Subject: Robot arm for our firework packing rooms

Our people pass bundles of firework tubes through wall hatches by hand. We want them out of that job. We need an explosion-proof six-axis collaborative robot arm, with fork and pedestal, 300 a year.

A load is two bundles, 6 kg together, each up to 150 mm wide, 200 long and 100 high, lying 120 mm apart. The fork must hold them level at full stretch for as long as needed. Other tools bring at most 12 kg at the flange. Hatches are 650 mm wide. Their shelves start 1,200 mm from the base's centre, 600 to 900 mm above the floor, and are 250 deep; a stop block 75 wide, 70 deep and 40 high stands mid-way along the back edge. Half a turn may take 2 s, and placing must repeat within 0.5 mm.

There is dust and solvent vapour: zones 1 and 21 to IEC 60079, IP66, no surface above 100 °C, and no line outside the moving arm. People walk up to it, so ISO 10218-1 and ISO/TS 15066 apply.

Our cabinet, in a safe room, gives 48 V DC and 550 W on average. Dry air comes by a 10 mm hose to G1/4. The floor has four M12 anchors on a 340 mm square; we can spare 450 mm square. The set may weigh 100 kg. Some arms will go on stands that we own: four M8 and two 8 mm dowels on a 170 mm circle. Tools fit ISO 9409-1-50-4-M6.

We aim at 22,000 euros a set, with at most 50,000 euros of tooling. You would build with a maker that has its own machining, sheet metal, welding, painting and electronics assembly, and foundries, forges, moulders, extruders, platers and drive suppliers nearby.

The designer's answer:

**Reaching the hatches**

The fork's tip must get to 1,200 + 250 = 1,450 mm from the base axis. From J5, the upright wrist axis, to the tip I need 536 mm: 123 to the flange face, 27 of adapter, 89 of stem and 297 of blade. So the wrist stands 914 mm out. It runs 204 mm beside the base axis, which leaves √(914² − 204²) = 891 mm in the arm's plane. At the highest shelf J4 is at 900 + 25 + 155 = 1,080 mm.

On the floor, with only its adapter plate, the shoulder would be 191 mm up and J4 would be √(891² + 889²) = 1,259 mm away. A 400 mm pedestal lifts the shoulder to 591 mm and cuts that to 1,016 mm. I take links of 650 and 515 mm, 1,165 together.

The links lie side by side instead of in yokes, so that the elbow can fold far. Each joint is an elbow-shaped housing: the leg holds the drive and the neck joins a neighbouring link.

**What the joints must hold**

My mass estimate gives the links 12.8 kg at 0.26 m, 5.1 kg at 0.92 m and 5.6 kg at 1.18 m from J2: 143 N m. The 3 kg fork adds 43. The load, 1.55 m out in the middle of the blade, adds 6 × 9.81 × 1.55 = 91. J2 must hold 277 N m.

Planetary gears with 3 arcmin of play would move the load 1.4 mm, so they fail the 0.5 mm target. I take strain-wave gears, 100 to 1. Size 25 gives 140 N m of mean torque, half of what J2 needs. Size 32 gives 281, with a repeated peak of 433. Its 140 mm flange already fills the 148 mm housing.

| | J1, J2 | J3 | J4 to J6 |
|---|---|---|---|
| Needed with 6 kg on the level fork, N m | 277 (J2) | 119 | 33 at most |
| Gear size | 32 | 25 | 17 |
| Rated / peak, N m | 281 / 433 | 140 / 204 | 50 / 70 |
| Motor needed / given, N m | 3.75 / 4.3 | 1.87 / 1.9 | 0.67 / 0.67 |
| Brake at the output, N m | 500 | 240 | 80 |

The motor figures are the rated torque divided by 100 and by an efficiency of 0.75. With 12 kg at the flange on top of the fork, J2 sees about 350 N m at the worst wrist angle and J3 about 153. Both lie between mean and peak: the arm may pass through that pose but not stay there on its motors. The brakes can hold it.

J1 carries the arm as tilt, about 360 N m, against 580 for its crossed roller bearing. Stretched out and loaded, the arm has about 36 kg m² round J1. Reaching 150°/s in 0.5 s takes 36 × 5.2 = 190 N m, and half a turn takes 180/150 + 0.5 = 1.7 s.

**Keeping vapour and dust away from sparks**

A flameproof enclosure must survive an explosion inside. At 10 bar, a 148 mm opening pushes its cover off with 17 kN, or 4.3 kN on each of four M4 screws, and every turning joint needs a flame path. I pressurise the arm instead, since air is on site. A 4 mm hose carries it to the tool flange, and it returns through shafts, motors and links to an exhaust valve in the connection block, which opens at 10 mbar. A relief valve guards the far end. The cabinet must flush the arm before it switches power on, and cut power if pressure fails.

Every opening has a seal: FKM lip seals on the output hubs, O-rings in the seams, and moulded gaskets under the covers. Steel sleeves round the cover screws stop each gasket at 1.55 of its 2 mm, a squeeze of 22.5%.

**Lines inside**

Slip rings would carry current but no air, so the lines run through hollow shafts, with a twist loop wherever a hub turns in a neck. The clear bores are 29.5, 20.5 and 13.5 mm. Power and bus go from board to board on plugs, and earth from heat sink to heat sink on screwed lugs; the hose runs on. Grommets grip the wires, so that no twist reaches a plug. The elbow may turn ±165°, every other joint ±360°.

**Housings for 300 sets**

Milled from solid, one large housing with its cover would start as a block of 164 × 178 × 148 mm, 11.7 kg, for a 4 mm wall. Ten different die castings would overrun the tooling budget, and the housings' hollows turn a corner, which needs a sand core. So foot, links, housings and covers are sand cast in A356, each hollow round one core, and are machined only at seats, seams and holes. Housings, covers and links have walls of 3.5 to 4 mm; the foot's are thicker. The light alloy also spares J2.

The seams must come apart, carry torque and look smooth. An outside flange would catch dust. I use a spigot in a socket, drawn together by 23, 17 or 19 radial screws; one dowel clocks it, and a grey EPDM band covers the screws. The clamp works only on a close fit, so I hold sockets to JS7 or JS6 and spigots to js6 or js7. I estimate slip at about 640, 330 and 150 N m, and 115 at the tool flange, above the peaks of 433, 204 and 70. That is still to be tested.

**One cartridge per joint**

Complete actuators would be simpler to buy but dearer. I buy reducers, frameless motors, brakes and encoders and make what joins them: a 6061 motor can, a 42CrMo4 rotor shaft, a 7075 hub and output tube, and a 6061 board mount. All are turned, which needs no tooling. Three sizes serve six joints.

Two magnetic rings, on rotor and output, face one reading board. The output's 20 bits are worth 0.01 mm at the load. Torque is estimated from motor current and the difference between the rings. The drive board's heat passes through a pad and an aluminium sink into the board mount, and so to the housing.

**Fork and pedestal**

The blade is 7075, 3 mm thick and 540 wide, bevelled to slip under the bundles, with a 90 × 88 mm slot for the stop block. The bevel ends 0.3 mm thin, which can cut: the edge must be made too blunt and round for that, and bundles must still slide on. How thick it must be is to be found by trial. A top plate with a tongue stays between the bundles, and two tines stand outside them. At full swing a 3 kg bundle pushes sideways with 3 × 5.2 × 1.55 = 24 N. The crossbar makes the fork 560 mm wide.

The pedestal is laser-cut S235, welded and powder coated; a casting of this size would need a pattern for a plain box. A separate adapter plate has the same M8 and dowel pattern as the customer's stands.

**Assembly and service**

Each cartridge is built on the bench and enters its housing from the output end. Hub and output tube follow, then the boards through the cover opening. The joints are joined from the foot outward; as each link is added, the lines are drawn through it, its radial screws tightened crosswise and its band stretched on. Then the connection block goes on, the leads are plugged in, the covers closed and the fork mounted. Four screws open any joint to its board and plugs.

**Check against the brief**

- 6 kg on the level fork at full stretch: to be tested. On estimated masses, with the load in the middle of the blade, J2 needs 277 of its 281 N m. The links must be weighed, as the margin is 1%. Bundles at the blade's front end, about 50 mm further out, take 3 N m of it, and a thicker knee wall and a pusher or clamp on the fork take more. Above 281 N m the controller must set J2's brake here too, which holds 500.
- 12 kg at the flange: met by estimate, on the motors for passing through and on the brakes for holding at full stretch, with 350 of 500 N m at J2 and 153 of 240 at J3. The motors alone can't hold it there, so the controller sets these two brakes whenever the arm stops in such a pose.
- Hatches and shelves: met; 1,016 of 1,165 mm used, fork 560 mm wide in 650. The 90 × 88 mm slot clears the 75 × 70 mm stop block, and the tongue passes 53 mm above the shelf, over the block's 40.
- Half a turn in 2 s: met by calculation with an empty fork and nobody near, 1.7 s. Missed with a load held out: at 150°/s, bundles 1.55 m from the axis need 1.55 × 2.62² = 10.6 m/s² to stay on their circle, more than friction gives, and the fork is open at the front. With the arm folded in, it is to be tested. So the controller folds the arm before it swings a load. The speed that keeps dummy bundles on, even in a brake stop, is to be found by trial.
- Repeat within 0.5 mm: to be tested. The bundles lie loose, the widest about 34 mm from the tines and narrower ones further, and nothing holds them back when the blade slides out from under them. A pusher or clamp for that must be worked out first.
- Zones 1 and 21, IP66, 100 °C, ISO 10218-1 and ISO/TS 15066: to be tested and certified. Full speed needs safety-rated presence sensors, certified for these zones too, on which the cabinet slows the arm to the contact limits.
- No line outside the moving arm: met; the supply enters at the foot.
- 48 V: met, motors and brakes are wound for it. 550 W on average: to be tested on the real cycle.
- Floor space: met, 400 mm square of 450. Anchors, stands, tool flange and air thread: met, with 14 mm holes on a 340 mm square, four M8 and two 8 mm dowels on 170 mm, four M6 on 50 mm, and G1/4.
- Mass: met by estimate, 80 of 100 kg.
- Price and tooling: not costed; both must be added up from suppliers' quotes before release. Sand patterns, turned joint parts, three joint sizes and laser-cut plate serve them. The slim reducers, brakes, encoders and lip seals are made to my sizes, not stock, and work against them.

The weak spot in strength is the forearm's knee. Its cover carries no load, so the open section takes the twist when J1 starts. I estimate ±58 MPa at the rim at peak torque, against a fatigue strength of about 60; at rated torque it is ±38. The ribs run out in a 30 mm blend to soften the notch, and this needs a fatigue test. A casting near people needs more margin: the wall there must be thicker, by how much is to be worked out, and its weight eats into J2's 1%. There are also no hard stops: travel depends on the controller. An overrun would tear the lines and could hit someone, so the controller needs a safety-rated travel limit for each joint. It must drop both stop channels early enough for the brake to stop the joint within its travel; how early is to be worked out.

**Open points**

The model below has no thicker knee wall, no blunt blade edge, no pusher or clamp, no safety-rated travel limits and no presence sensors.

- Holding up its release: knee wall, blade edge, pusher or clamp, travel limits, presence sensors, the speed for swinging a load, price and tooling, and all tests and certificates named above.

design.py (build123d, millimetres) builds the pieces and their assembly, and ends with product, the parts list, where each made piece names the folder of its shop programs. Its other words: bodies: what moves as one, the first standing still; joins: how the copies of a body hold; joints: a tree, each at 0 in the pose drawn; couples: gears, screws, belts and cables; cables: drawn only; order: each copy with the way it comes from, and how far; show: about six seconds of the product at work; stands: false if it is held, hung or bolted down; mounted: what a wall, door or bench holds; carries: the load of its use; yearly: how many are made in a year; spec: the ratings, loads, sizes and flows of such a product; drives: what moves each axis; tools: tool points with their payload; tolerances: datums, sizes and fits that matter, by piece. Part 1 of 4:

FILE: design.py
"""Pressurised, explosion-proof six-axis collaborative arm with its fork, on a pedestal."""
import functools
import math
from types import SimpleNamespace

from build123d import *


# ---------------------------------------------------------------- links and pose
SHOULDER_HEIGHT, UPPER_ARM, FOREARM = 176, 650, 515
SWING, LEAN, DROP, TOOL_SWING = -23, 7.3, 32.7, -4  # arm plane, upper arm from upright, forearm below level, fork
RUNNING_GAP = 1  # between a housing and the link that it turns
RATIO, GEAR_EFFICIENCY = 100, 0.75

# ---------------------------------------------------------------- fasteners and fits
PITCH = {2.5: 0.45, 3: 0.5, 4: 0.7, 5: 0.8, 6: 1, 8: 1.25, 10: 1.5, 16: 1.5}
TAP_DRILL = {2.5: 2.05, 3: 2.5, 4: 3.3, 5: 4.2, 6: 5, 8: 6.8, 10: 8.5, 16: 14.5}
CLEARANCE = {2.5: 2.9, 3: 3.4, 4: 4.5, 5: 5.5, 6: 6.6, 8: 9}
CAP_HEAD = {2.5: 4.5, 3: 5.5, 4: 7, 5: 8.5, 6: 10, 8: 13}
COUNTERBORE = {2.5: 5, 3: 6, 4: 8, 5: 10, 6: 11, 8: 15}
KEY = {2.5: 2, 3: 2.5, 4: 3, 5: 4, 6: 5, 8: 6}
SLIP, SPIGOT_PLAY, BOND = 0.04, 0.1, 0.05  # play on the diameter, taken off the shaft or added to a dowel's slot
GROUND_PRESS, BEARING_PRESS, DOWEL_PRESS, LINER_PRESS, RUBBER_PRESS = 0.06, 0.01, 0.02, 0.08, 0.3  # interference on the diameter
# Every screw in the arm and the fork is set with threadlocker, and the block's passage plug with thread sealant.
LEAD_IN, PLATE_CORNER = 0.5, 2
EDGE_BREAK = 0.3  # milled on edges that a hand meets, where a piece isn't tumbled; it is left out of the solids
SLOT_TRAVEL, FLATS_PLAY = 1, 0.15  # how much longer than wide a clocking dowel's slot is, and the play across an output tube's flats
GASKET, GASKET_SQUEEZED = 2, 1.55
SLEEVES, SLEEVE_PLAY = (5, 10), 0.05  # lengths of the steel sleeves round a cover's back and neck screws, which locate it and set the gasket's squeeze
SLEEVE_WALL = 3  # cast metal round a sleeve's seat, at least
BLOCK_GASKET, BLOCK_GASKET_SQUEEZED = 1, 0.85
BAND_SEAT = 2.5
BAND_STRETCH = 0.02  # a rubber band's bore is this much under its seat
HEAD_SUNK = 0.1  # a seam's radial screws and its dowel lie under the band
TURNED_SPIGOT, MILLED_SPIGOT = "js6", "js7"  # grades of a seam's spigot, about its drawn size
SEAL_RAMP = 30  # angle of the lead-in to a socket's sealing bore
SEAM_SWEEP = 78  # a cover's seam runs level, then curves by this angle toward the neck
CAN_FLANGE, WINDING_GAP, MOUNT, RING_WIDTH, READ_GAP, BOARD, STANDOFF = 3, 1, 5, 4, 1.5, 1.6, 5
WAVE_SHEET, WAVE_HEIGHT, WAVE_FREE = 0.3, 1.5, 2.2
HUB_PIN, HUB_PIN_LENGTH = 3, 10
BEARING_LIP, LIP_REACH, RETAINER = 1, 1.5, 1.5  # the rotor bearing's outer ring is shut in between this lip of the motor can and the brake's pilot
BRAKE_SPIGOT, READER_PIN, READER_PIN_PROUD = 2.5, (2, 6), 2  # the spigot centres the board mount, and two pins in that centre the reading board
BRAKE_ANGLE, BOARD_ANGLES, SINK_ANGLE = 60, (46, 120), 22  # where the screws of brake, boards and heat sink stand
BRAKE_HUB, SPLINES, SPLINE_PLAY = 6.5, 12, 0.04
VENT, WINDOW_ROUND, LINER, LINER_FLANGE = 6.5, 4, 0.25, 1  # the motor can's vents and its windows' corners, and the wall and flanges of the output tube's liner
BEARING_FLOAT = 0.02  # play of the tube bearing in the rotor shaft, and of the front bearing in the reducer


def joint_size(**sizes):
    """A joint's sizes, and the stations along its axis that follow from them. z = 0 is the axis of the neck; the output looks to +z."""
    s = SimpleNamespace(**sizes)
    s.front_end = s.leg - WAVE_HEIGHT - s.front_bearing[2]
    s.gear_seat = s.leg - s.gear_out
    s.seat = s.gear_seat - CAN_FLANGE
    s.gear_end = s.gear_seat - s.gear_depth
    s.input_end = s.gear_end - s.input_length
    s.stack_top = s.gear_end - WINDING_GAP - s.winding
    s.stack_end = s.stack_top - s.stack
    s.can_floor = s.stack_end - s.winding - WINDING_GAP
    s.bearing_top = s.can_floor - BEARING_LIP
    s.bearing_end = s.bearing_top - s.bearing[2]
    s.can_end = s.bearing_end - RETAINER
    s.brake_end = s.can_end - s.brake_length
    s.mount_end = s.brake_end - MOUNT
    s.shaft_end = s.mount_end + READ_GAP
    s.ring_top = s.shaft_end + RING_WIDTH
    s.board_top = s.mount_end - BOARD - STANDOFF
    s.board_end = s.board_top - BOARD
    s.motor_ring = s.bearing[0] + 2
    s.hub_floor = s.leg + s.hub_disc
    s.tube_mouth = s.hub_floor + s.tube_nut[3] + LEAD_IN
    s.seal_bore = s.spigot - 0.8 * s.cord
    return s


# Connectors: body, plug, from the pins to the mating face, contacts, solder holes
XT30 = SimpleNamespace(socket=(10.2, 5.2, 10.1), plug=(10.2, 6.6, 10.4), contacts=[(-2.5, 0), (2.5, 0)], contact=2, hole=1.8)
MR30 = SimpleNamespace(socket=(5.2, 11, 9), plug=(5.2, 11, 6), reach=13.2, contacts=[(0, 3.5), (0, 0), (0, -3.5)], contact=2, hole=1.9)
MR60 = SimpleNamespace(socket=(8.5, 22, 12), plug=(8.5, 22, 10), reach=15, contacts=[(0, 6.5), (0, 0), (0, -6.5)], contact=3.5, hole=2.8)
CONTACT_LENGTH, CONTACT_GRIP = 4.5, 0.02
SIGNAL_SOCKET, BUS_PLUG, ENCODER_PLUG, BRAKE_PLUG = 3.6, (11.25, 4.15, 3.7), (4.15, 8.75, 3.7), (6.25, 4.15, 3.7)  # JST GH

# A drive board and its heat sink, seen from the cover with x toward the neck. front: how far, and half how wide. Sockets for the neck lie at +y, those for the shaft at -y
LARGE_BOARD = SimpleNamespace(
    name="large", d=80, back=35, front=(44, 30), circle=72, screw=3, motor=30.5, connector=MR60, power=(36, 16), bus=(0, 21), brake=(37.5, -25),
    sink=21, sink_step=(23.5, 27.5), sink_circle=72, tongue=(54, 21), earth=(49.5, -14.5))
SMALL_BOARD = SimpleNamespace(
    name="small", d=64, back=30, front=(34, 24), circle=56, screw=2.5, motor=20.5, connector=MR30, power=(27, 11.8), bus=(0, 22), brake=(28.3, -19.5),
    sink=16.5, sink_step=(14.5, 18.5), sink_circle=54, tongue=(43, 17), earth=(39, -10.5))
SINK, SINK_FOOT, SINK_RELIEF, SINK_START, SINK_RIM, SINK_SCREW = 4.8, 3.5, 2.1, 9.5, 2.5, (3, 8)
GAP_PAD = 2.5  # in a gap of 1.8 +/- 0.3 between the milled heat sink and the drive board
GROMMET_HOLE, GROMMET_LIP, LANE_CIRCLE, SHAFT_LANES, NECK_LANES = 14, 1, 7.2, 188, 85  # a grommet's five lanes, and the angle of the first

# Diameters of the lines that run through the arm. All wires are single cores of 0.05 strands in FEP: power 2.5 mm2 up to the elbow and 1.5 mm2 beyond,
# earth 1.5 mm2, and for the bus a loose bundle of six of 0.14 mm2, with no jacket or screen. The purge hose is polyurethane
HEAVY_LINES = {"bus": 3, "minus": 3.2, "plus": 3.2, "earth": 2.2, "purge": 4}
LIGHT_LINES = {**HEAVY_LINES, "minus": 2.2, "plus": 2.2}
BUS_CORE, BUS_CORES, HOSE_PLAY = 1, 6, 0.6  # the hose turns freely in its lanes

LARGE = joint_size(  # J1 and J2
    name="Large", r=74, leg=90, neck=104, back_bend=105, side_bend=35, throat_bend=12, seam=11, band=11, band_thick=4.5,
    cover_screw=4, cover_screws=((-57, 34, 14), (44, 50, 40)), cover_lip=5,  # x, y and length of each pair; where the back pair's edge is blunted
    wall=4, seat_bore=120, seat_ring=16, mouth=140.6, seal=(142, 6),
    spigot=130, seam_play=0.06, socket_grade="JS7", spigot_length=16, spigot_bore=98, cord=2, o_ring=123, radial=(4, 16, 23), dowel=(5, 14), hub_disc=8,
    gear=32, gear_flange=(140, 11), gear_ring=18, gear_body=115, gear_depth=20, gear_out=25, gear_bore=38, output=104, input=55, input_length=5,
    flange_screws=(5, 25, 12, 130), hub_screws=(5, 16, 12, 72), rotor_screws=(4, 10, 4, 46),  # thread, length, count, circle
    stator=115, stack=25, winding=6.5, rim=2.8, air_gap_d=87, rotor_bore=72, slots=24, poles=28, lead=3.2, window=16,
    bearing=(60, 78, 10), front_bearing=(45, 55, 6), waves=6, input_seal=(63, 5), loop=((76, 42), (75, -30), 36),  # the twist loop's two corners and its top
    tube_bearing=(35, 55, 10), tube_bore=30, tube_flats=33, tube_collar=39, tube_nut=(7, 1.5, 52, 8), output_ring=46,  # the nut's KM number, pitch, diameter and width
    brake=96, brake_length=16, brake_screws=(3, 25, 3, 88), mount_bore=66, board=LARGE_BOARD, shaft_lines=HEAVY_LINES, neck_lines=HEAVY_LINES,
    rated=281, peak=433, tilt=580, speed=150, motor_torque=4.3, motor_amps=(19, 29), brake_torque=5)
MEDIUM = joint_size(  # J3
    name="Medium", r=59, leg=74, neck=84, back_bend=64, side_bend=20, throat_bend=10, seam=12, band=11, band_thick=4,
    cover_screw=3, cover_screws=((-44, 28, 25), (36, 40, 35)), cover_lip=-14,
    wall=4, seat_bore=94, seat_ring=14, mouth=110.6, seal=(112, 5),
    spigot=102, seam_play=0.06, socket_grade="JS7", spigot_length=16, spigot_bore=70, cord=2, o_ring=95, radial=(4, 14, 17), dowel=(5, 14), hub_disc=6,
    gear=25, gear_flange=(110, 9), gear_ring=15, gear_body=90, gear_depth=15, gear_out=21, gear_bore=28, output=76, input=42, input_length=4,
    flange_screws=(4, 20, 12, 102), hub_screws=(4, 12, 12, 57), rotor_screws=(3, 8, 4, 34.5),
    stator=85, stack=18, winding=5, rim=2.2, air_gap_d=65, rotor_bore=54, slots=18, poles=20, lead=2.6, window=14,
    bearing=(50, 65, 7), front_bearing=(35, 44, 5), waves=5, input_seal=(52, 4),
    tube_bearing=(25, 42, 9), tube_bore=21, tube_flats=23.5, tube_collar=28, tube_nut=(5, 1.5, 38, 7), output_ring=36,
    brake=80, brake_length=14, brake_screws=(3, 22, 3, 72), mount_bore=60, board=LARGE_BOARD, shaft_lines=LIGHT_LINES, neck_lines=HEAVY_LINES,
    rated=140, peak=204, tilt=258, speed=210, motor_torque=1.9, motor_amps=(13, 19), brake_torque=2.4)
SMALL = joint_size(  # J4, J5 and J6
    name="Small", r=47, leg=78, neck=76, back_bend=54, side_bend=18, throat_bend=8, seam=10, band=9, band_thick=3.5,
    cover_screw=3, cover_screws=((-33, 24, 25), (29, 33, 30)), cover_lip=-8.5,
    wall=3.5, seat_bore=68, seat_ring=12, mouth=81, seal=(88, 5),
    spigot=78, seam_play=0.03, socket_grade="JS6", spigot_length=13, spigot_bore=54, cord=1.5, o_ring=73, radial=(3, 12, 19), dowel=(4, 12), hub_disc=5,
    gear=17, gear_flange=(80, 7), gear_ring=14, gear_body=64, gear_depth=14, gear_out=20, gear_bore=19.5, output=54, input=30, input_length=4,
    flange_screws=(3, 16, 12, 74), hub_screws=(3, 10, 12, 40), rotor_screws=(2.5, 8, 4, 24),
    stator=60, stack=14, winding=4.5, rim=1.8, air_gap_d=46, rotor_bore=38, slots=18, poles=20, lead=1.8, window=12,
    bearing=(35, 47, 7), front_bearing=(25, 32, 4), waves=4, input_seal=(37, 4), loop=((44, 21), (53, -18), 32),
    tube_bearing=(17, 30, 7), tube_bore=14, tube_flats=16, tube_collar=20, tube_nut=(3, 1, 28, 5), output_ring=25,
    brake=64, brake_length=14, brake_screws=(2.5, 20, 3, 53), mount_bore=44, board=SMALL_BOARD, shaft_lines=LIGHT_LINES, neck_lines=LIGHT_LINES,
    rated=50, peak=70, tilt=124, speed=240, motor_torque=0.67, motor_amps=(5.4, 7.5), brake_torque=0.8)
KNEE = SimpleNamespace(  # the forearm's own corner at J3
    name="Knee", r=MEDIUM.r, leg=71, wall=4, back_bend=76, side_bend=26, throat_bend=1.5, seam=13,
    cover_screw=4, cover_screws=((-31, 31, 40), (31, 31, 40)), cover_lip=-22)

UPPER_ARM_RADII, UPPER_ARM_WALL, FLARE, FLARE_RIM = (56.5, 45.5), 4, 16, 3
FOREARM_TAPER, FOREARM_END_R = 105, 40.5  # where the taper is straight from, and its radius before the flare
RIB_BLEND = (30, 15)  # length and height of the blend from the knee's neck ribs into the forearm's wall

# ---------------------------------------------------------------- pedestal and foot
PEDESTAL, PEDESTAL_HEIGHT, PEDESTAL_WALL, PEDESTAL_PLATE = 260, 400, 6, 12
WALL_CHAMFER = 0.5  # on the pedestal's four upright corners
FLOOR_PLATE, FLOOR_CORNER, ANCHOR_PITCH, ANCHOR_HOLE = 400, 20, 340, 14
PEDESTAL_WINDOW = (180, 270)
SIDE_COVER, SIDE_COVER_THICK, SIDE_COVER_CORNER, SIDE_SCREW_PITCH = (248, 384), 2, 4, (110, 160)
ADAPTER, ADAPTER_THICK, ADAPTER_CIRCLE = 240, 15, 214
FOOT, FOOT_RIM, FOOT_CONE, FOOT_CIRCLE, FOOT_BOLT_SEAT = 190, 14, 46, 170, 16
FOOT_HEIGHT = SHOULDER_HEIGHT - LARGE.leg - RUNNING_GAP
FOOT_ROOM, FOOT_FLOOR, FOOT_PIN = 136, 6, 8
EARTH_BOSS, EARTH_BOSS_AT = (12, 10), (0, 35)  # diameter and top of the boss on the foot's floor, where the earth wire starts
BONDING_SCREW, BONDING_WASHER, BONDING_SEAT = (5, 8), (5.3, 10, 1), 14  # the outer earth terminal for 4 mm2, at the back of the foot
BOSS_FACE, BOSS_WIDTH, BOSS_TOP = 96, 92, 66
BLOCK_LEVEL, BLOCK_HEIGHT, BLOCK_THICK, BLOCK_LEFT, PLATE_WIDTH, PLATE_THICK = 40, 50, 18, -102, 90, 2
BLOCK_SCREWS, WINDOW = (81, 41), (70, 32)
INLET_X, CONNECTOR_X, EXHAUST_X, PORT_X = -23, 15, -80, -56
INLET_THREAD, INLET_PITCH, INLET_DRILL = 13.16, 1.337, 11.8  # G1/4
CONNECTOR_FLANGE, CONNECTOR_SCREWS, CONNECTOR_BODY, BACKSHELL_END = 30, 23, 20, 70
CONNECTOR_SEAL, SEAL_POCKET = (19.5, 2), (23, 2.7)  # the receptacle's O-ring and its pocket under the plate
PASSAGE_Y, PASSAGE_DEPTH, VENT_X, PORT_DEPTH = 9, 12.5, -32, 7  # the exhaust's way through the block

# ---------------------------------------------------------------- flange and fork
COLLAR, FLANGE_RIM, FLANGE_RIM_HEIGHT = 37.5, 63, 6.5  # ISO 9409-1-50-4-M6
FLANGE_CIRCLE, FLANGE_RECESS, FLANGE_RECESS_DEPTH, FLANGE_PIN = 50, 31.5, 6, 6  # ISO 9409-1-50-4-M6
FLANGE_FACE = COLLAR + FLANGE_RIM_HEIGHT
COLLAR_ROOM, COLLAR_ROOM_DEPTH, VALVE_AT = 56, 27, 27.5
TOOL_ADAPTER, TOOL_ADAPTER_LENGTH, TOOL_EARTH_AT = 72, 27, 22
STEM, STEM_LENGTH, STEM_FLANGE, STEM_CIRCLE, STEM_BORE, STEM_PILOT, HEAD_CIRCLE = 56, 89, 6, 64, 24, 20, 36
HEAD_THICK, HEAD_WIDTH, HEAD_BOTTOM, HEAD_TOP = 12, 90, -22, 28
BAR_LENGTH, BAR_THICK, BAR_HEIGHT, BAR_SCREW_Y, BAR_HOLES_Y = 560, 14, 20, 34, (72, 120, 220, 260)
BLADE_THICK, BLADE_LENGTH, BLADE_WIDTH, BLADE_SLOT = 3, 297, 540, (88, 90)
BLADE_BEVEL, BLADE_EDGE = 10, 0.3  # angle of the lead-in at the front, and the thickness that it leaves
FORK_PIN, FORK_PIN_LENGTH = 4, 10
TOP_PLATE_THICK, TOP_PLATE, TONGUE = 4, (122, 100), (260, 20)
POST_X, POST_Y, POST = (40, 110), 38, 10
TINE_THICK, TINE_LENGTH, TINE_ROOT, TINE_WIDTH, TINE_Y, TINE_SCREWS = 3, 258, 56, 16, 252, 36  # light guide fingers: 35 N at the tip at most
PLATE_SCREW_Y = 20

UP, DOWN = (Align.CENTER, Align.CENTER, Align.MIN), (Align.CENTER, Align.CENTER, Align.MAX)


# ================================================================ features that many pieces share
def outline(points, plane=Plane.XZ):
    """A closed outline; on the XZ plane it is the half section (radius, z) of a round piece."""
    with BuildSketch(plane) as sketch:
        Polygon(*points, align=None)
    return sketch.sketch


def ring(bore, d, z0, z1, edge=0):
    """Half section of a plain ring, with its edges broken."""
    a, b, lo, hi = bore / 2, d / 2, min(z0, z1), max(z0, z1)
    if not edge:
        return [(a, lo), (b, lo), (b, hi), (a, hi)]
    return [(a, lo + edge), (a + edge, lo), (b - edge, lo), (b, lo + edge), (b, hi - edge), (b - edge, hi), (a + edge, hi), (a, hi - edge)]


def circle_of(d, count, start=None):
    """Points on a bolt circle; without a start angle they straddle the x axis."""
    start = 180 / count if start is None else start
    angles = [math.radians(start + k * 360 / count) for k in range(count)]
    return [(d / 2 * math.cos(a), d / 2 * math.sin(a)) for a in angles]


def corners(width, height, x=0):
    return [(x + i * width / 2, j * height / 2) for i, j in ((1, 1), (-1, 1), (-1, -1), (1, -1))]


def on_top(points, z):
    return [Pos(x, y, z) for x, y in points]


def underneath(points, z):
    return [Pos(x, y, z) * Rot(180, 0, 0) for x, y in points]


def bore(places, d, depth):
    """Plain holes, down from each place."""
    with Locations(*places):
        Cylinder(d / 2, depth, align=DOWN, mode=Mode.SUBTRACT)


def pin_slot(place, d, depth):
    """A slot along the place's x for a dowel that only clocks a piece, which a first dowel or a pilot locates."""
    with BuildSketch(Plane(place)) as slot:
        SlotCenterToCenter(SLOT_TRAVEL, d + SLIP)
    extrude(slot.sketch, amount=-depth, mode=Mode.SUBTRACT)


def drill_depth(thread, depth):
    return depth + 3 * PITCH[thread]


def tap(places, thread, depth):
    """Blind threads, with the core hole that runs on below them."""
    bore(places, thread, depth)
    bore(places, TAP_DRILL[thread], drill_depth(thread, depth))


def countersink(places, thread, depth):
    """Holes for countersunk screws, whose heads lie level with each place."""
    head, shank = 1.12 * thread, CLEARANCE[thread] / 2
    with BuildPart(mode=Mode.PRIVATE) as hole:
        revolve(outline([(0, LEAD_IN), (head + LEAD_IN, LEAD_IN), (shank, shank - head), (shank, -depth), (0, -depth)]), Axis.Z)
    with Locations(*places):
        add(hole.part, mode=Mode.SUBTRACT)


def thread_depth(thread, engaged):
    return round(engaged + 1.5 * PITCH[thread] + 0.2, 1)


def mark(at, z_dir, x_dir):
    return Location(Plane(origin=at, x_dir=x_dir, z_dir=z_dir))


# ---------------------------------------------------------------- spigot and socket: z = 0 is the socket's face, and it opens to +z
def round_a_seam(s, radius):
    return [mark((x, y, -s.band / 2), (x, y, 0), (0, 0, 1)) for x, y in circle_of(2 * radius, s.radial[2] + 1, 0)]


def radial_places(s, radius):
    """The screws draw the socket's wall down on its close spigot all round; this clamp carries the seam's torque and bending."""
    return round_a_seam(s, radius)[1:]


def dowel_place(s, radius):
    """One dowel, pressed into the spigot, clocks the seam: it slides into an open slot in the socket."""
    return round_a_seam(s, radius)[0]


def dowel_depth(s):
    """Of the dowel's hole in the spigot."""
    return s.spigot / 2 - radial_head(s) + s.dowel[1] + LEAD_IN


def dowel_slot(s):
    """Width and depth."""
    return s.dowel[0] + SLIP, (s.band + s.dowel[0]) / 2 + LEAD_IN


def radial_head(s):
    return s.r - BAND_SEAT - HEAD_SUNK


def radial_thread_depth(s):
    thread, length, _ = s.radial
    return thread_depth(thread, s.spigot / 2 - radial_head(s) + length)


def spigot_radius(s):
    return (s.spigot - s.seam_play) / 2


def land_radius(s):
    """The spigot's nose is a step smaller, so that its O-ring passes the radial holes without touching."""
    return (s.seal_bore - SPIGOT_PLAY) / 2


def groove(s):
    """The O-ring's groove on a spigot: its middle below the socket's face, its width and its root radius."""
    return s.spigot_length - 1.5 - s.cord, round(1.35 * s.cord, 1), s.seal_bore / 2 - 0.78 * s.cord


def seal_ramp(s):
    """Depths at which the lead-in to the sealing bore starts and ends."""
    at, width, _ = groove(s)
    end = at - width / 2 - 0.4
    return end - (s.spigot - s.seal_bore) / 2 / math.tan(math.radians(SEAL_RAMP)), end


def spigot_step(s):
    return round(seal_ramp(s)[0] - LEAD_IN, 1)


def spigot_edge(s, length, grooved=True):
    """The outside of a spigot, from the socket's face inward, as (radius, depth)."""
    r, (at, width, root) = land_radius(s), groove(s)
    notch = [(r, at - width / 2), (root, at - width / 2), (root, at + width / 2), (r, at + width / 2)]
    return [(spigot_radius(s), spigot_step(s)), (r, spigot_step(s)), *(notch if grooved else []), (r, length - LEAD_IN), (r - LEAD_IN, length)]


def socket_edge(s):
    """The inside of a socket, from its face inward, as (radius, depth)."""
    r, seal, (start, end) = s.spigot / 2, s.seal_bore / 2, seal_ramp(s)
    return [(r + LEAD_IN, 0), (r, LEAD_IN), (r, start), (seal, end), (seal, s.spigot_length)]


def cut_socket(s, place):
    """Stepped bore, the band's seat, the dowel's slot and the radial holes for the screws."""
    wall = radial_head(s) - s.spigot / 2 + 0.3
    with BuildPart(mode=Mode.PRIVATE) as socket:
        revolve(outline([(0, 0), *((r, -depth) for r, depth in socket_edge(s)), (0, -s.spigot_length)]), Axis.Z)
        revolve(outline(ring(2 * (s.r - BAND_SEAT), 2 * s.r + 2, -s.band, 0)), Axis.Z)
        Box(s.r, *dowel_slot(s), align=(Align.MIN, Align.CENTER, Align.MAX))
    with Locations(place):
        add(socket.part, mode=Mode.SUBTRACT)
    countersink([place * p for p in radial_places(s, radial_head(s))], s.radial[0], wall)


def tap_spigot(s, place):
    tap([place * p for p in radial_places(s, s.spigot / 2)], s.radial[0], radial_thread_depth(s))
    bore([place * dowel_place(s, s.spigot / 2)], s.dowel[0] - DOWEL_PRESS, dowel_depth(s))


# ---------------------------------------------------------------- the elbow shape: leg along +z, neck along +x
def elbow(s, runs, inset=0, past=0):
    """A round body that turns the corner on a wide back bend, a side bend and a tight throat.
    runs: the neck's outline, as Bezier spans of (x, radius). inset: the room inside a wall. past: how far the leg runs on."""
    r, leg, arc, faces = s.r - inset, s.leg + past, math.sqrt(0.5), []
    for side in (r, -r):
        for x, bend in ((r, s.throat_bend + inset), (-r, s.back_bend - inset)):
            quarter = ((x, 0, bend), (x, side, bend), (0, side, s.side_bend))
            rows = [[(u, y, leg), (u, y, u + b), (u, y, u), (u + b, y, u), *((along, y * q / r, u * q / r) for run in runs for along, q in run)] for u, y, b in quarter]
            first = 0
            for weights in ((1, 1), (1, arc, 1), *((1,) * (len(run) + 1) for run in runs)):
                faces.append(Face.make_bezier_surface([row[first:first + len(weights)] for row in rows], [[k * w for w in weights] for k in (1, arc, 1)]))
                first += len(weights) - 1
    edges = Shell(faces).edges()
    ends = [Face(Wire([e for e in edges if all(abs(tuple(e @ t)[axis] - at) < 1e-6 for t in (0, 0.5, 1))])) for axis, at in ((2, leg), (0, runs[-1][-1][0]))]
    return Solid(Shell(faces + ends))


def seam_arc(s):
    """Centre (x, z) and radius of the curved part of a cover's seam."""
    radius = round(1.15 * s.r)
    return -round(0.13 * s.r), s.seam - radius, radius


def seam_line(s, offset, reach=12):
    """The seam seen from the side, moved toward the housing by offset: start, the arc's start, middle and end, and the end."""
    x, z, radius = seam_arc(s)
    start, middle, end = [(x + (radius + offset) * math.sin(a), z + (radius + offset) * math.cos(a)) for a in (math.radians(SEAM_SWEEP * k / 2) for k in range(3))]
    far = -s.r - reach
    return (far, start[1]), start, middle, end, (end[0] + (end[1] - far) / math.tan(math.radians(SEAM_SWEEP)), far)


def seam_height(s, at):
    x, z, radius = seam_arc(s)
    return z + math.sqrt(radius**2 - max(at - x, 0) ** 2)


def cover_side(s, offset, reach=12):
    """All that lies on the cover's side of the seam."""
    a, b, c, d, e = seam_line(s, offset, reach)
    with BuildPart(mode=Mode.PRIVATE) as side:
        with BuildSketch(Plane.XZ):
            with BuildLine():
                ThreePointArc(b, c, d)
                Polyline(d, e, (a[0], e[1]), a, b)
            make_face()
        extrude(amount=s.r + reach, both=True)
    return side.part


def cover_screws(s):
    """x, y, the length, the level of the head's seat and the level of the thread's mouth, for each of a cover's four screws."""
    screws = []
    for (x, y, length), sleeve in zip(s.cover_screws, SLEEVES):
        mouth = round(seam_height(s, x) + sleeve / 2, 1)
        screws += [(x, side * y, length, mouth + 1.5 * s.cover_screw - length, mouth) for side in (1, -1)]
    return screws


def sleeve_seat(s):
    return s.cover_screw + 2


def sleeve_ends(s):
    """Where each of the four sleeves bears on the cover."""
    return [(x, y, mouth - SLEEVES[k // 2]) for k, (x, y, _, _, mouth) in enumerate(cover_screws(s))]


def neck_place(s):
    return Pos(s.neck, 0, 0) * Rot(0, 90, 0)


WRIST_FACE = FOREARM - SMALL.neck
WRIST_PLACE = Pos(WRIST_FACE, 0, 0) * Rot(0, 90, 0) * Rot(180, 0, 0)
KNEE_PLACE = Pos(0, 0, KNEE.leg)


def neck_runs(s, inset=0, past=0):
    r = s.r - inset
    if s is not KNEE:
        return [[(s.neck + past, r)]]
    flare, end = WRIST_FACE - FLARE, FOREARM_END_R - inset
    taper = [[(FOREARM_TAPER - 25, r), (FOREARM_TAPER, r - 1.3)], [(flare, end)]]
    if inset:
        return [*taper, [(WRIST_FACE - 4, SMALL.spigot_bore / 2)], [(WRIST_FACE + SMALL.spigot_length + past, SMALL.spigot_bore / 2)]]
    return [*taper, [(WRIST_FACE - FLARE_RIM - 2, end - 0.5), (WRIST_FACE - FLARE_RIM, SMALL.r)], [(WRIST_FACE + past, SMALL.r)]]


def leg_ring(s):
    """Where the thick ring in the leg begins, and its bore."""
    return (s.leg - MEDIUM.spigot_length - 4, MEDIUM.spigot - 8) if s is KNEE else (s.seat - s.seat_ring, s.seat_bore)


def rib_way(x, y):
    """From a cover's screw to the nearest wall."""
    return Vector(x, y).normalized() if x < 0 else Vector(0, math.copysign(1, y))


def boss_width(s):
    """A counterbore is open to the outside, so a full wall stands round it."""
    return COUNTERBORE[s.cover_screw] + 2 * s.wall


def rib_width(s, x):
    """The deep ribs at the neck are slimmer than their bosses, so that they cast sound."""
    return boss_width(s) if x < 0 else sleeve_seat(s) + 2 * SLEEVE_WALL


def cover_ribs(s):
    """Four ribs that run from the ring in the leg through the seam, one for each of the cover's screws."""
    top = leg_ring(s)[0] + 1
    with BuildPart(mode=Mode.PRIVATE) as ribs:
        with BuildSketch(Plane.XY.offset(top)):
            for x, y, *_ in cover_screws(s):
                SlotCenterPoint(Vector(x, y) + rib_way(x, y) * 25, (x, y), rib_width(s, x))
        extrude(amount=-top - s.r - 1)
        for x, y, _, seat, _ in cover_screws(s)[2:]:
            with BuildSketch(Plane.XY.offset(seat + s.wall)):
                SlotCenterPoint(Vector(x, y) + rib_way(x, y) * 25, (x, y), boss_width(s))
            extrude(amount=-s.r)
    return ribs.part


def room(s, ribs, stock=0, past=1):
    """The hollow of a housing: it leaves the wall, the ribs and a thick ring at each opening. stock: what the leg's bore is machined by."""
    level, leg_bore = leg_ring(s)
    with BuildPart(mode=Mode.PRIVATE) as hollow:
        add(elbow(s, neck_runs(s, s.wall, past), s.wall, past))
        with Locations((0, 0, level)):
            Cylinder(s.r, s.leg, align=UP, mode=Mode.SUBTRACT)
        add(ribs, mode=Mode.SUBTRACT)
        with Locations((0, 0, level - 3)):
            Cylinder(leg_bore / 2 - stock, s.leg + past - level + 3, align=UP)
        if s is not KNEE:
            with Locations(neck_place(s) * Pos(0, 0, -s.spigot_length - 4)):
                Cylinder(s.r, s.neck, align=UP, mode=Mode.SUBTRACT)
                Cylinder(s.spigot / 2 - 4, s.spigot_length + 4 + past, align=UP)
    return hollow.part


SHELLS = {}


def shell(s):
    """Housing, gasket and cover as one hollow body, before the seam parts them."""
    if s.name not in SHELLS:
        with BuildPart(mode=Mode.PRIVATE) as body:
            add(elbow(s, neck_runs(s)))
            add(room(s, cover_ribs(s)), mode=Mode.SUBTRACT)
        SHELLS[s.name] = body.part
    return SHELLS[s.name]


def cover_thread_depth(s):
    return thread_depth(s.cover_screw, 1.5 * s.cover_screw)


def tap_for_cover(s):
    mouths = [Pos(x, y, mouth) for x, y, _, _, mouth in cover_screws(s)]
    bore(mouths, sleeve_seat(s), 12)
    tap([m * Rot(180, 0, 0) for m in mouths], s.cover_screw, cover_thread_depth(s))


# ================================================================ castings
def flange_thread_depth(s):
    thread, length, *_ = s.flange_screws
    return thread_depth(thread, length - s.gear_flange[1] - CAN_FLANGE)


def pilot_end(s):
    """The bore for the motor can runs on past all four ribs, so that no cast face can meet the can."""
    return math.floor(seam_height(s, s.cover_screws[1][0]))


def make_housing(s):
    seal_d, seal_width = s.seal
    thread, _, count, circle = s.flange_screws
    with BuildPart() as housing:
        add(shell(s))
        add(cover_side(s, GASKET_SQUEEZED / 2), mode=Mode.SUBTRACT)
        revolve(outline([(0, pilot_end(s)), (s.seat_bore / 2, pilot_end(s)), (s.seat_bore / 2, s.seat - LEAD_IN), (s.seat_bore / 2 + LEAD_IN, s.seat), (s.mouth / 2, s.seat),
                         (s.mouth / 2, s.leg - seal_width), (seal_d / 2, s.leg - seal_width), (seal_d / 2, s.leg - LEAD_IN), (seal_d / 2 + LEAD_IN, s.leg), (0, s.leg)]), Axis.Z, mode=Mode.SUBTRACT)
        tap(on_top(circle_of(circle, count), s.seat), thread, flange_thread_depth(s))
        cut_socket(s, neck_place(s))
        tap_for_cover(s)
    return housing.part


def make_cover_blank(s):
    with BuildPart() as cover:
        add(shell(s))
        add(cover_side(s, -GASKET_SQUEEZED / 2), mode=Mode.INTERSECT)
    return cover.part


def cover_lips(s):
    """A second plunge beside each back counterbore takes off the feather edge that it leaves on the steep skin."""
    return [Vector(x, y, s.cover_lip) + Vector(x, y).normalized() * 0.4 * COUNTERBORE[s.cover_screw] for x, y, *_ in cover_screws(s)[:2]]


def make_cover(s):
    seats = [Pos(x, y, seat) for x, y, _, seat, _ in cover_screws(s)]
    with BuildPart() as cover:
        add(make_cover_blank(s))
        bore(seats + [Pos(lip) for lip in cover_lips(s)], COUNTERBORE[s.cover_screw], s.r)
        bore([seat * Rot(180, 0, 0) for seat in seats], CLEARANCE[s.cover_screw], s.r)
        bore([Pos(end) * Rot(180, 0, 0) for end in sleeve_ends(s)], sleeve_seat(s), 12)
    return cover.part


def make_cover_gasket(s):
    with BuildPart() as gasket:
        add(shell(s))
        add(cover_side(s, GASKET / 2), mode=Mode.INTERSECT)
        add(cover_side(s, -GASKET / 2, 14), mode=Mode.SUBTRACT)
        bore([Pos(x, y, s.r) for x, y, *_ in cover_screws(s)], sleeve_seat(s), 2 * s.r)
        if s is not KNEE:
            bore([Pos(0, 0, s.r)], s.seat_bore + 2, 2 * s.r)
    return gasket.part


def link_spigot(s):
    """A link's spigot stops 0.5 short of the socket's floor, so that its shoulder seats."""
    return s.spigot_length - 0.5


def forearm_ribs():
    """The knee's ribs. The two at the neck run out into the wall in a long blend, so that the forearm's twist meets no notch at the seam."""
    (x, y, _), (length, height) = KNEE.cover_screws[1], RIB_BLEND
    end, inner = x + rib_width(KNEE, x) / 2 + length, KNEE.r - KNEE.wall - height
    with BuildPart(mode=Mode.PRIVATE) as ribs:
        with BuildSketch():
            with Locations((end, inner)):
                Rectangle(end - x, KNEE.leg - inner, align=(Align.MAX, Align.MIN))
                Ellipse(length, height, mode=Mode.SUBTRACT)
        revolve(axis=Axis.X)
        split(bisect_by=Plane.ZX.offset(y))
        split(bisect_by=Plane.XY.offset(leg_ring(KNEE)[0] + 1), keep=Keep.BOTTOM)
        mirror(about=Plane.XZ)
        add(cover_ribs(KNEE))
    return ribs.part


def make_forearm():
    end = link_spigot(SMALL)
    with BuildPart() as spigot:
        revolve(outline([(SMALL.spigot_bore / 2, 0), (spigot_radius(SMALL), 0), *spigot_edge(SMALL, end), (SMALL.spigot_bore / 2, end)]), Axis.Z)
    with BuildPart() as forearm:
        add(elbow(KNEE, neck_runs(KNEE)))
        add(room(KNEE, forearm_ribs()), mode=Mode.SUBTRACT)
        add(cover_side(KNEE, GASKET_SQUEEZED / 2), mode=Mode.SUBTRACT)
        cut_socket(MEDIUM, KNEE_PLACE)
        tap_for_cover(KNEE)
        with Locations(WRIST_PLACE * Rot(180, 0, 0)):
            add(spigot.part)
        tap_spigot(SMALL, WRIST_PLACE)
    return forearm.part


ARM_LOW, ARM_HIGH = LARGE.neck, UPPER_ARM - MEDIUM.neck  # the upper arm's two shoulders, from the J2 axis
ARM_LOW_PLACE, ARM_HIGH_PLACE = Pos(0, 0, ARM_LOW), Pos(0, 0, ARM_HIGH) * Rot(180, 0, 0)


def upper_arm_room():
    low, high = (r - UPPER_ARM_WALL for r in UPPER_ARM_RADII)
    return [(MEDIUM.spigot_bore / 2, ARM_HIGH - 6), (high, ARM_HIGH - FLARE - 12), (low, ARM_LOW + FLARE + 6), (LARGE.spigot_bore / 2, ARM_LOW + 6)]


def upper_arm_section(low_end, high_end, inside):
    """The upper arm's half section: a flare at each end of the taper, closed by the two ends and the inside."""
    low, high = UPPER_ARM_RADII
    low_rim, high_rim = (LARGE.r, ARM_LOW + FLARE_RIM), (MEDIUM.r, ARM_HIGH - FLARE_RIM)
    a, b = (low, ARM_LOW + FLARE + FLARE_RIM + 4), (high, ARM_HIGH - FLARE - FLARE_RIM)
    with BuildSketch(Plane.XZ) as section:
        with BuildLine():
            taper = Line(a, b)
            TangentArc(b, high_rim, tangent=taper % 1)
            Polyline(high_rim, *high_end, *inside, *low_end, low_rim)
            TangentArc(a, low_rim, tangent=-(taper % 0))
        make_face()
    return section.sketch


def make_upper_arm():
    ends = []
    for s, at, way in ((LARGE, ARM_LOW, -1), (MEDIUM, ARM_HIGH, 1)):
        edge = [(s.r, 0), (spigot_radius(s), 0), *spigot_edge(s, link_spigot(s)), (s.spigot_bore / 2, link_spigot(s))]
        ends.append([(r, at + way * depth) for r, depth in edge])
    with BuildPart() as arm:
        revolve(upper_arm_section(ends[0][::-1], ends[1], upper_arm_room()), Axis.Z)
        tap_spigot(LARGE, ARM_LOW_PLACE)
        tap_spigot(MEDIUM, ARM_HIGH_PLACE)
    return arm.part


FOOT_PLACE = Pos(0, 0, FOOT_HEIGHT)
BOSS_PLACE = mark((0, -BOSS_FACE, BLOCK_LEVEL), (0, -1, 0), (1, 0, 0))
FOOT_BOLTS, FOOT_PINS = circle_of(FOOT_CIRCLE, 4), circle_of(FOOT_CIRCLE, 2, 0)
FOOT_PIN_HOLE, FOOT_PIN_SLOT = underneath(FOOT_PINS, 0)
FOOT_PIN_DEPTH, BLOCK_THREAD, WINDOW_CORNER, WINDOW_DEPTH = 9, 11, 7, 42
EARTH_SCREW, TERMINAL, TERMINAL_REACH, LUG_REACH, LUG_HEIGHT, BARREL = (3, 5), 0.8, 12, 5.2, 7, (3.4, 5)  # earth terminals, flat and upright
EARTH_THREAD, BONDING_THREAD = thread_depth(EARTH_SCREW[0], EARTH_SCREW[1] - TERMINAL), thread_depth(BONDING_SCREW[0], BONDING_SCREW[1] - BONDING_WASHER[2])
FOOT_EARTH, BONDING_PLACE = Pos(*EARTH_BOSS_AT, EARTH_BOSS[1]), Pos(0, FOOT_CIRCLE / 2, FOOT_BOLT_SEAT)


def foot_body(stock=0):
    """The foot's outside, with the draft of a pattern that is drawn along z."""
    r, lean = FOOT / 2, math.tan(math.radians(1.2))
    top, seat = FOOT_HEIGHT + stock, FOOT_HEIGHT - LARGE.band
    with BuildPart(mode=Mode.PRIVATE) as body:
        with BuildSketch(Plane.XZ) as section:
            Polygon((0, -stock), (r + stock * lean, -stock), (r - FOOT_RIM * lean, FOOT_RIM), (LARGE.r + (seat - FOOT_CONE) * lean, FOOT_CONE), (LARGE.r - (top - seat) * lean, top), (0, top), align=None)
            fillet(section.vertices().filter_by(lambda v: abs(v.Y - FOOT_RIM) < 0.01), 8)
            fillet(section.vertices().filter_by(lambda v: abs(v.Y - FOOT_CONE) < 0.01), 20)
        revolve(axis=Axis.Z)
        with BuildSketch(Plane.XY.offset(-stock)):
            Rectangle(BOSS_WIDTH + 2 * (BOSS_TOP + stock) * lean, BOSS_FACE + 1.5 * stock, align=(Align.CENTER, Align.MAX))
        with BuildSketch(Plane.XY.offset(BOSS_TOP)):
            Rectangle(BOSS_WIDTH, BOSS_FACE + 0.8 * stock, align=(Align.CENTER, Align.MAX))
        loft(ruled=True)
    return body.part


def foot_room(top):
    lip, level = LARGE.spigot / 2 - 4, FOOT_HEIGHT - LARGE.spigot_length - 4
    return [(0, FOOT_FLOOR), (FOOT_ROOM / 2 - 6, FOOT_FLOOR), (FOOT_ROOM / 2, FOOT_FLOOR + 6), (FOOT_ROOM / 2, level - 7), (lip, level), (lip, top), (0, top)]


def earth_boss(stock=0):
    d, top = EARTH_BOSS
    with BuildPart(mode=Mode.PRIVATE) as boss:
        with BuildSketch(Plane.XY.offset(FOOT_FLOOR)):
            with Locations(EARTH_BOSS_AT):
                Circle(d / 2)
        extrude(amount=top + stock - FOOT_FLOOR, taper=3)
    return boss.part


def make_foot():
    with BuildPart() as foot:
        add(foot_body())
        revolve(outline(foot_room(FOOT_HEIGHT)), Axis.Z, mode=Mode.SUBTRACT)
        add(earth_boss())
        tap([FOOT_EARTH], EARTH_SCREW[0], EARTH_THREAD)
        with BuildSketch(Plane(BONDING_PLACE)):  # open to the rim, so that the conductor's lug lies flat
            SlotCenterPoint((0, BONDING_SEAT), (0, 0), BONDING_SEAT)
        extrude(amount=FOOT_CONE, mode=Mode.SUBTRACT)
        tap([BONDING_PLACE], BONDING_SCREW[0], BONDING_THREAD)
        cut_socket(LARGE, FOOT_PLACE)
        bore(underneath(FOOT_BOLTS, FOOT_BOLT_SEAT), COUNTERBORE[8], FOOT_CONE)
        bore(on_top(FOOT_BOLTS, FOOT_BOLT_SEAT), CLEARANCE[8], FOOT_BOLT_SEAT)
        bore([FOOT_PIN_HOLE], FOOT_PIN, FOOT_PIN_DEPTH)
        pin_slot(FOOT_PIN_SLOT, FOOT_PIN, FOOT_PIN_DEPTH)
        with BuildSketch(Plane(BOSS_PLACE)):
            RectangleRounded(*WINDOW, WINDOW_CORNER)
        extrude(amount=-WINDOW_DEPTH, mode=Mode.SUBTRACT)
        tap([BOSS_PLACE * p for p in on_top(corners(*BLOCK_SCREWS), 0)], 4, BLOCK_THREAD)
    return foot.part


# ================================================================ the grey band over each seam
def band_bore(s):
    return math.floor(4 * (s.r - BAND_SEAT) * (1 - BAND_STRETCH)) / 2  # in half millimetres


def make_band(s):
    with BuildPart() as band:
        revolve(outline(ring(band_bore(s), band_bore(s) + 2 * s.band_thick, -s.band, 0)), Axis.Z)
    return band.part


# ================================================================ made pieces of a joint
def can_edges(s):
    """Outside and inside of the motor can, each from the reducer's end back."""
    flange, pilot, c = s.gear_flange[0] / 2, (s.seat_bore - SPIGOT_PLAY) / 2, LEAD_IN
    rear = max(s.brake / 2, pilot - 8)
    outside = [(flange, s.gear_seat), (flange, s.seat), (pilot, s.seat), (pilot, s.seat - 10), (pilot - 0.3, s.seat - 11), (pilot - 0.3, s.can_end + pilot - 0.3 - rear), (rear, s.can_end)]
    step = [(s.gear_body / 2, s.gear_end - 1), (s.stator / 2 + c, s.gear_end - 1), (s.stator / 2, s.gear_end - 1 - c)] if s.stator < s.gear_body else []
    clear, seat = s.stator / 2 - s.rim + 1, s.bearing[1] / 2
    inside = [(s.gear_body / 2 + c, s.gear_seat), (s.gear_body / 2, s.gear_seat - c), *step, (s.stator / 2, s.stack_end), (clear, s.stack_end), (clear, s.can_floor),
              (seat - LIP_REACH, s.can_floor), (seat - LIP_REACH, s.bearing_top), (seat, s.bearing_top), (seat, s.can_end + 0.3), (seat + 0.3, s.can_end)]
    return outside, inside


def window_start(s):
    """Radius from which the can's three rear windows run outward. The leads leave by the one toward the neck, along the axis while the joint is built."""
    return round(s.stator / 2 - s.rim - s.lead - 0.5, 1)


def window_angles(s):
    """The other two make room for the cover's back ribs."""
    return [0, *(math.degrees(math.atan2(y, x)) for x, y, *_ in cover_screws(s)[:2])]


def window_top(s):
    return s.stack_end - 1


def vent_places(s):
    """Vents at the front end winding: with the windows they let the purge air through the motor."""
    return [mark((x, y, s.gear_end - 1.5 - VENT / 2), (x, y, 0), (0, 0, 1)) for x, y in circle_of(s.seat_bore, 3, BRAKE_ANGLE)]


def vent_depth(s):
    return (s.seat_bore - s.stator) / 2 + 1


def make_motor_can(s):
    outside, inside = can_edges(s)
    thread, _, count, circle = s.flange_screws
    with BuildPart() as can:
        revolve(outline(outside + inside[::-1]), Axis.Z)
        bore(on_top(circle_of(circle, count), s.gear_seat), CLEARANCE[thread], CAN_FLANGE)
        bore(on_top(circle_of(s.brake_screws[3], 3, BRAKE_ANGLE), s.can_floor), s.brake_screws[0], s.can_floor - s.can_end)
        bore(vent_places(s), VENT, vent_depth(s))
        with BuildSketch(Plane.XY.offset(s.can_end)):
            with Locations(*(Rot(0, 0, angle) * Pos(window_start(s), 0) for angle in window_angles(s))):
                RectangleRounded(s.window + 10, s.window, WINDOW_ROUND, align=(Align.MIN, Align.CENTER))
        extrude(amount=window_top(s) - s.can_end, mode=Mode.SUBTRACT)
    return can.part


def rotor_web(s):
    return max(s.rotor_screws[0], 3)


def shaft_edges(s):
    """Outside and inside of the rotor shaft, each from the reducer's end back: seats for rotor, bearing, brake hub and encoder ring.
    The brake hub is pressed up against the bearing, which so takes the wave generator's thrust both ways."""
    front, web, c = s.input_end + 3, s.input_end - rotor_web(s), 0.3
    collar, rotor = s.rotor_bore / 2 + 2, (s.rotor_bore - BOND) / 2
    shoulder = min(s.rotor_bore - 1, s.bearing[0] + 5) / 2
    journal, brake, code = (s.bearing[0] + BEARING_PRESS) / 2, (s.bearing[0] - 1 + GROUND_PRESS) / 2, (s.bearing[0] - 3 - BOND) / 2
    outside = [(collar, front), (collar, s.stack_top + 2), (rotor, s.stack_top + 2), (rotor, s.stack_end - 2), (shoulder, s.stack_end - 3), (shoulder, s.bearing_top),
               (journal, s.bearing_top), (journal, s.bearing_end + 0.2 + c), (brake, s.bearing_end + 0.2 - c), (brake, s.ring_top + c), (brake - c, s.ring_top),
               (code, s.ring_top), (code, s.shaft_end + c), (code - c, s.shaft_end)]
    seat, stop = (s.tube_bearing[1] + BEARING_FLOAT) / 2, s.ring_top + s.tube_bearing[2] + 1.5
    inside = [(s.input / 2 + c, front), (s.input / 2, front - c), (s.input / 2, s.input_end), (s.gear_bore / 2, s.input_end), (s.gear_bore / 2, web), (seat - 0.5, web),
              (seat - 0.5, stop), (seat, stop), (seat, s.shaft_end + c), (seat + c, s.shaft_end)]
    return outside, inside


def make_rotor_shaft(s):
    outside, inside = shaft_edges(s)
    thread, _, count, circle = s.rotor_screws
    with BuildPart() as shaft:
        revolve(outline(outside + inside[::-1]), Axis.Z)
        bore(on_top(circle_of(circle, count), s.input_end), CLEARANCE[thread], rotor_web(s))
    return shaft.part


def tube_seat(s):
    """Bore of the hub, and the thread of the output tube's nut. Both have two flats, which hold the tube while its nut is tightened."""
    return s.tube_bearing[0]

def hub_edges(s, grooved=True):
    """Outside and inside of the output hub, each from the spigot's end back to the skirt that the lip seal runs on."""
    face, skirt, r, c = s.leg + RUNNING_GAP, s.leg - s.seal[1] - 0.5, spigot_radius(s), LEAD_IN
    end, floor, clear, rough = face + s.spigot_length, s.hub_floor, s.gear_body / 2 + 1, s.tube_flats / 2 - c
    outside = [*((q, face + depth) for q, depth in spigot_edge(s, s.spigot_length, grooved)[::-1]), (r, skirt + 1), (r - c, skirt)]
    inside = [(s.spigot_bore / 2, end), (s.spigot_bore / 2, floor), (rough, floor), (rough, s.leg),
              (s.output / 2, s.leg), (s.output / 2, s.leg - 2 + c), (s.output / 2 + c, s.leg - 2), (clear, s.leg - 2), (clear, skirt)]
    return outside, inside


def hub_pin(s):
    """It is pressed into the hub on the bench, and slides into the reducer, so that no press force passes the crossed roller bearing."""
    return s.hub_screws[3] / 2, 0


def hub_socket(s):
    return Pos(0, 0, s.leg + RUNNING_GAP) * Rot(180, 0, 0)


def make_output_hub(s):
    outside, inside = hub_edges(s)
    thread, _, count, circle = s.hub_screws
    with BuildPart() as hub:
        revolve(outline(outside + inside[::-1]), Axis.Z)
        with BuildSketch(Plane.XY.offset(s.leg)):
            Circle(tube_seat(s) / 2)
            Rectangle(s.spigot_bore, s.tube_flats, mode=Mode.INTERSECT)
        extrude(amount=s.hub_disc, mode=Mode.SUBTRACT)
        bore(on_top(circle_of(circle, count), s.hub_floor), CLEARANCE[thread], s.hub_disc)
        bore(on_top([hub_pin(s)], s.hub_floor), HUB_PIN - DOWEL_PRESS, s.hub_disc)
        tap_spigot(s, hub_socket(s))
    return hub.part


def tube_thread(s):
    """From where to where the thread for the tube's nut runs."""
    return s.hub_floor - 1.5 * s.tube_nut[1], s.tube_mouth


def tube_edges(s):
    """Outside and inside of the output tube, each from the hub back. It shields the harness and carries the output's encoder ring.
    With its nut off it frees the hub, and comes out at the rear with its bearing and its ring."""
    d, c, pitch = s.tube_bearing[0], 0.3, s.tube_nut[1]
    seat, shank, collar = (tube_seat(s) - SLIP) / 2, (s.gear_bore - 1) / 2, s.tube_collar / 2
    journal, code = (d + BEARING_PRESS) / 2, (d - 1 - BOND) / 2
    stop, inner = s.ring_top + s.tube_bearing[2], s.tube_bore / 2
    outside = [(seat - 0.6 * pitch, s.tube_mouth), (seat, s.tube_mouth - 0.6 * pitch), (seat, s.leg), (shank, s.leg), (shank, stop + 4), (collar, stop + 3), (collar, stop),
               (journal, stop), (journal, s.ring_top + c), (journal - c, s.ring_top), (code, s.ring_top), (code, s.shaft_end + c), (code - c, s.shaft_end)]
    return outside, [(inner + c, s.tube_mouth), (inner, s.tube_mouth - c), (inner, s.shaft_end + c), (inner + c, s.shaft_end)]


def make_output_tube(s):
    outside, inside = tube_edges(s)
    with BuildPart() as tube:
        revolve(outline(outside + inside[::-1]), Axis.Z)
        with BuildSketch(Plane.XY.offset(s.leg)):
            with PolarLocations((s.tube_flats - FLATS_PLAY) / 2, 2, 90):
                Rectangle(tube_seat(s), tube_seat(s), align=(Align.MIN, Align.CENTER))
        extrude(amount=s.tube_mouth - s.leg, mode=Mode.SUBTRACT)
    return tube.part


def brake_screw_seat(s):
    return s.mount_end + s.brake_screws[0] + 0.2


def board_screws(board):
    return [circle_of(board.circle, 1, side * angle)[0] for angle in BOARD_ANGLES for side in (1, -1)]


def reader_pins(board):
    return circle_of(board.circle, 2, 90)


def sink_screws(board):
    return [circle_of(board.sink_circle, 1, side * SINK_ANGLE)[0] for side in (1, -1)]


def mount_edges(s):
    r, register, c = s.brake / 2, s.mount_bore / 2, LEAD_IN
    return [(r, s.brake_end), (r, s.mount_end + c), (r - c, s.mount_end)], [(register + c, s.brake_end), (register, s.brake_end - c), (register, s.mount_end + 3 * c), (register + c, s.mount_end)]


def make_board_mount(s):
    outside, inside = mount_edges(s)
    thread, _, count, circle = s.brake_screws
    with BuildPart() as mount:
        revolve(outline(outside + inside[::-1]), Axis.Z)
        bore(on_top(circle_of(circle, count, BRAKE_ANGLE), s.brake_end), CLEARANCE[thread], MOUNT)
        bore(on_top(circle_of(circle, count, BRAKE_ANGLE), brake_screw_seat(s)), COUNTERBORE[thread], MOUNT)
        bore(on_top(board_screws(s.board), s.brake_end), s.board.screw, MOUNT)
        bore(on_top(sink_screws(s.board), s.brake_end), SINK_SCREW[0], MOUNT)
        bore(on_top(reader_pins(s.board), s.brake_end), READER_PIN[0], MOUNT)
    return mount.part


def sink_plate(board, stock=0):
    """The heat sink's blank, with a tongue that carries the neck's grommet. stock: what each face is milled by."""
    with BuildPart(mode=Mode.PRIVATE) as plate:
        with BuildSketch(Plane.XY.offset(-stock)):
            with Locations((SINK_START, 0)):
                RectangleRounded(board.tongue[0] - SINK_START, 2 * board.sink, PLATE_CORNER, align=(Align.MIN, Align.CENTER))
            with Locations(board.tongue):
                Circle(GROMMET_HOLE / 2 + SINK_RIM)
                Circle(GROMMET_HOLE / 2, mode=Mode.SUBTRACT)
        extrude(amount=SINK + 2 * stock)
    return plate.part


def make_heat_sink(board):
    """Its blade lies under the bridge, over the reading board; its foot, on z = 0, takes the heat to the board mount and so to the housing."""
    blade, foot = board.sink_step
    with BuildPart() as sink:
        add(sink_plate(board))
        with Locations((blade, 0, 0)):
            Box(board.d, board.d, SINK_RELIEF, align=(Align.MAX, Align.CENTER, Align.MIN), mode=Mode.SUBTRACT)
        with Locations((foot, 0, SINK_FOOT)):
            Box(board.d, board.d, SINK, align=(Align.MIN, Align.CENTER, Align.MIN), mode=Mode.SUBTRACT)
        countersink(on_top(sink_screws(board), SINK_FOOT), SINK_SCREW[0], SINK_FOOT)
        bore(on_top([board.earth], SINK_FOOT), EARTH_SCREW[0], SINK_FOOT)
    return sink.part


def board_disc(board):
    """What drive board and reading board share: a disc with a flat at the back."""
    with BuildSketch() as disc:
        Circle(board.d / 2)
        with Locations((-board.back, 0)):
            Rectangle(board.d, board.d, align=(Align.MAX, Align.CENTER), mode=Mode.SUBTRACT)
    return disc.sketch


def board_outline(board):
    with BuildSketch() as flat:
        add(board_disc(board))
        RectangleRounded(board.front[0], 2 * board.front[1], PLATE_CORNER, align=(Align.MIN, Align.CENTER))
        Circle(GROMMET_HOLE / 2, mode=Mode.SUBTRACT)
    return flat.sketch


def socket_at(board, use, side):
    x, y = getattr(board, use)
    return x, y if side == "neck" else -y


def make_drive_board(board):
    with BuildPart() as pcb:
        extrude(board_outline(board), amount=BOARD)
        bore(on_top(board_screws(board), BOARD), board.screw + 0.2, BOARD)
        for (x, y), connector in ((socket_at(board, "power", "shaft"), XT30), (socket_at(board, "power", "neck"), XT30), ((board.motor, 0), board.connector)):
            bore(on_top([(x + u, y + v) for u, v in connector.contacts], BOARD), connector.hole, BOARD)
    return pcb.part


# ================================================================ bought pieces of a joint
def generator_radius(s):
    """Of the wave generator's hollow shaft, behind the front bearing."""
    return s.front_bearing[0] / 2 + 1


def make_reducer_case(s):
    body, (flange, thick), top, clear = (s.gear_body - SLIP) / 2, s.gear_flange, s.leg - 3, generator_radius(s) + 0.4
    thread, _, count, circle = s.flange_screws
    seal, seal_floor = s.input_seal[0] / 2, s.gear_end + s.input_seal[1]
    with BuildPart() as case:
        revolve(outline([(seal + LEAD_IN, s.gear_end), (body - 0.8, s.gear_end), (body, s.gear_end + 0.8), (body, s.gear_seat), (flange / 2, s.gear_seat), (flange / 2, s.gear_seat + s.gear_ring),
                         (body, s.gear_seat + s.gear_ring), (body, top - 0.8), (body - 0.8, top), (s.output / 2 + 0.4, top), (s.output / 2 + 0.4, s.gear_seat + 2), (clear, s.gear_seat + 2),
                         (clear, s.gear_end + 7), (s.input / 2 + 0.4, s.gear_end + 7), (s.input / 2 + 0.4, seal_floor), (seal, seal_floor), (seal, s.gear_end + LEAD_IN)]), Axis.Z)
        bore(on_top(circle_of(circle, count), s.gear_seat + thick), CLEARANCE[thread], thick)
        bore(underneath(circle_of(circle, count), s.gear_seat + thick), COUNTERBORE[thread] + 0.6, s.gear_ring)
    return case.part


def make_reducer_output(s):
    thread, _, count, circle = s.hub_screws
    seat, floor = (s.front_bearing[1] + BEARING_FLOAT) / 2, s.front_end - 0.5
    with BuildPart() as output:
        revolve(outline(ring(2 * generator_radius(s) + 0.8, s.output - SLIP, s.gear_seat + 2.3, s.leg, LEAD_IN)), Axis.Z)
        revolve(outline([(0, floor), (seat, floor), (seat, s.leg - 0.3), (seat + 0.3, s.leg), (0, s.leg)]), Axis.Z, mode=Mode.SUBTRACT)
        bore(on_top(circle_of(circle, count), s.leg), thread, 2 * thread)
        bore(on_top([hub_pin(s)], s.leg), HUB_PIN + SLIP, HUB_PIN_LENGTH / 2 + LEAD_IN)
    return output.part


def make_wave_generator(s):
    thread, _, count, circle = s.rotor_screws
    inner, outer, end, nose = s.gear_bore / 2, generator_radius(s), (s.input - SLIP) / 2, (s.front_bearing[0] + BEARING_PRESS) / 2
    with BuildPart() as shaft:
        revolve(outline([(inner, s.input_end), (end - LEAD_IN, s.input_end), (end, s.input_end + LEAD_IN), (end, s.gear_end + 6), (outer, s.gear_end + 6),
                         (outer, s.front_end), (nose, s.front_end), (nose, s.leg - 1.3), (nose - 0.3, s.leg - 1), (inner, s.leg - 1)]), Axis.Z)
        bore(underneath(circle_of(circle, count), s.input_end), thread, 8)
    return shaft.part


def make_stator(s):
    outer, inner = s.stator / 2 - s.rim, s.air_gap_d / 2 + 1.3
    with BuildPart() as stator:
        revolve(outline(ring(2 * inner, 2 * outer, s.stack_end - s.winding, s.stack_top + s.winding, 1.2)), Axis.Z)
        with BuildSketch(Plane.XY.offset(s.stack_end - s.winding)):  # between the coils
            with PolarLocations((outer + inner) / 2, s.slots, 180 / s.slots):
                Rectangle(outer - inner + 2, 1)
        extrude(amount=s.stack + 2 * s.winding, mode=Mode.SUBTRACT)
        revolve(outline(ring(s.air_gap_d, s.stator - BOND, s.stack_end, s.stack_top, 0.3)), Axis.Z)
    return stator.part


def make_rotor(s):
    outer = s.air_gap_d / 2 - 0.6
    with BuildPart() as rotor:
        revolve(outline(ring(s.rotor_bore, 2 * outer, s.stack_end - 2, s.stack_top + 2, 0.4)), Axis.Z)
        with BuildSketch(Plane.XY.offset(s.stack_end - 2)):  # between the magnets
            with PolarLocations(outer, s.poles):
                Rectangle(outer - s.rotor_bore / 2, 0.5)
        extrude(amount=s.stack + 4, mode=Mode.SUBTRACT)
    return rotor.part
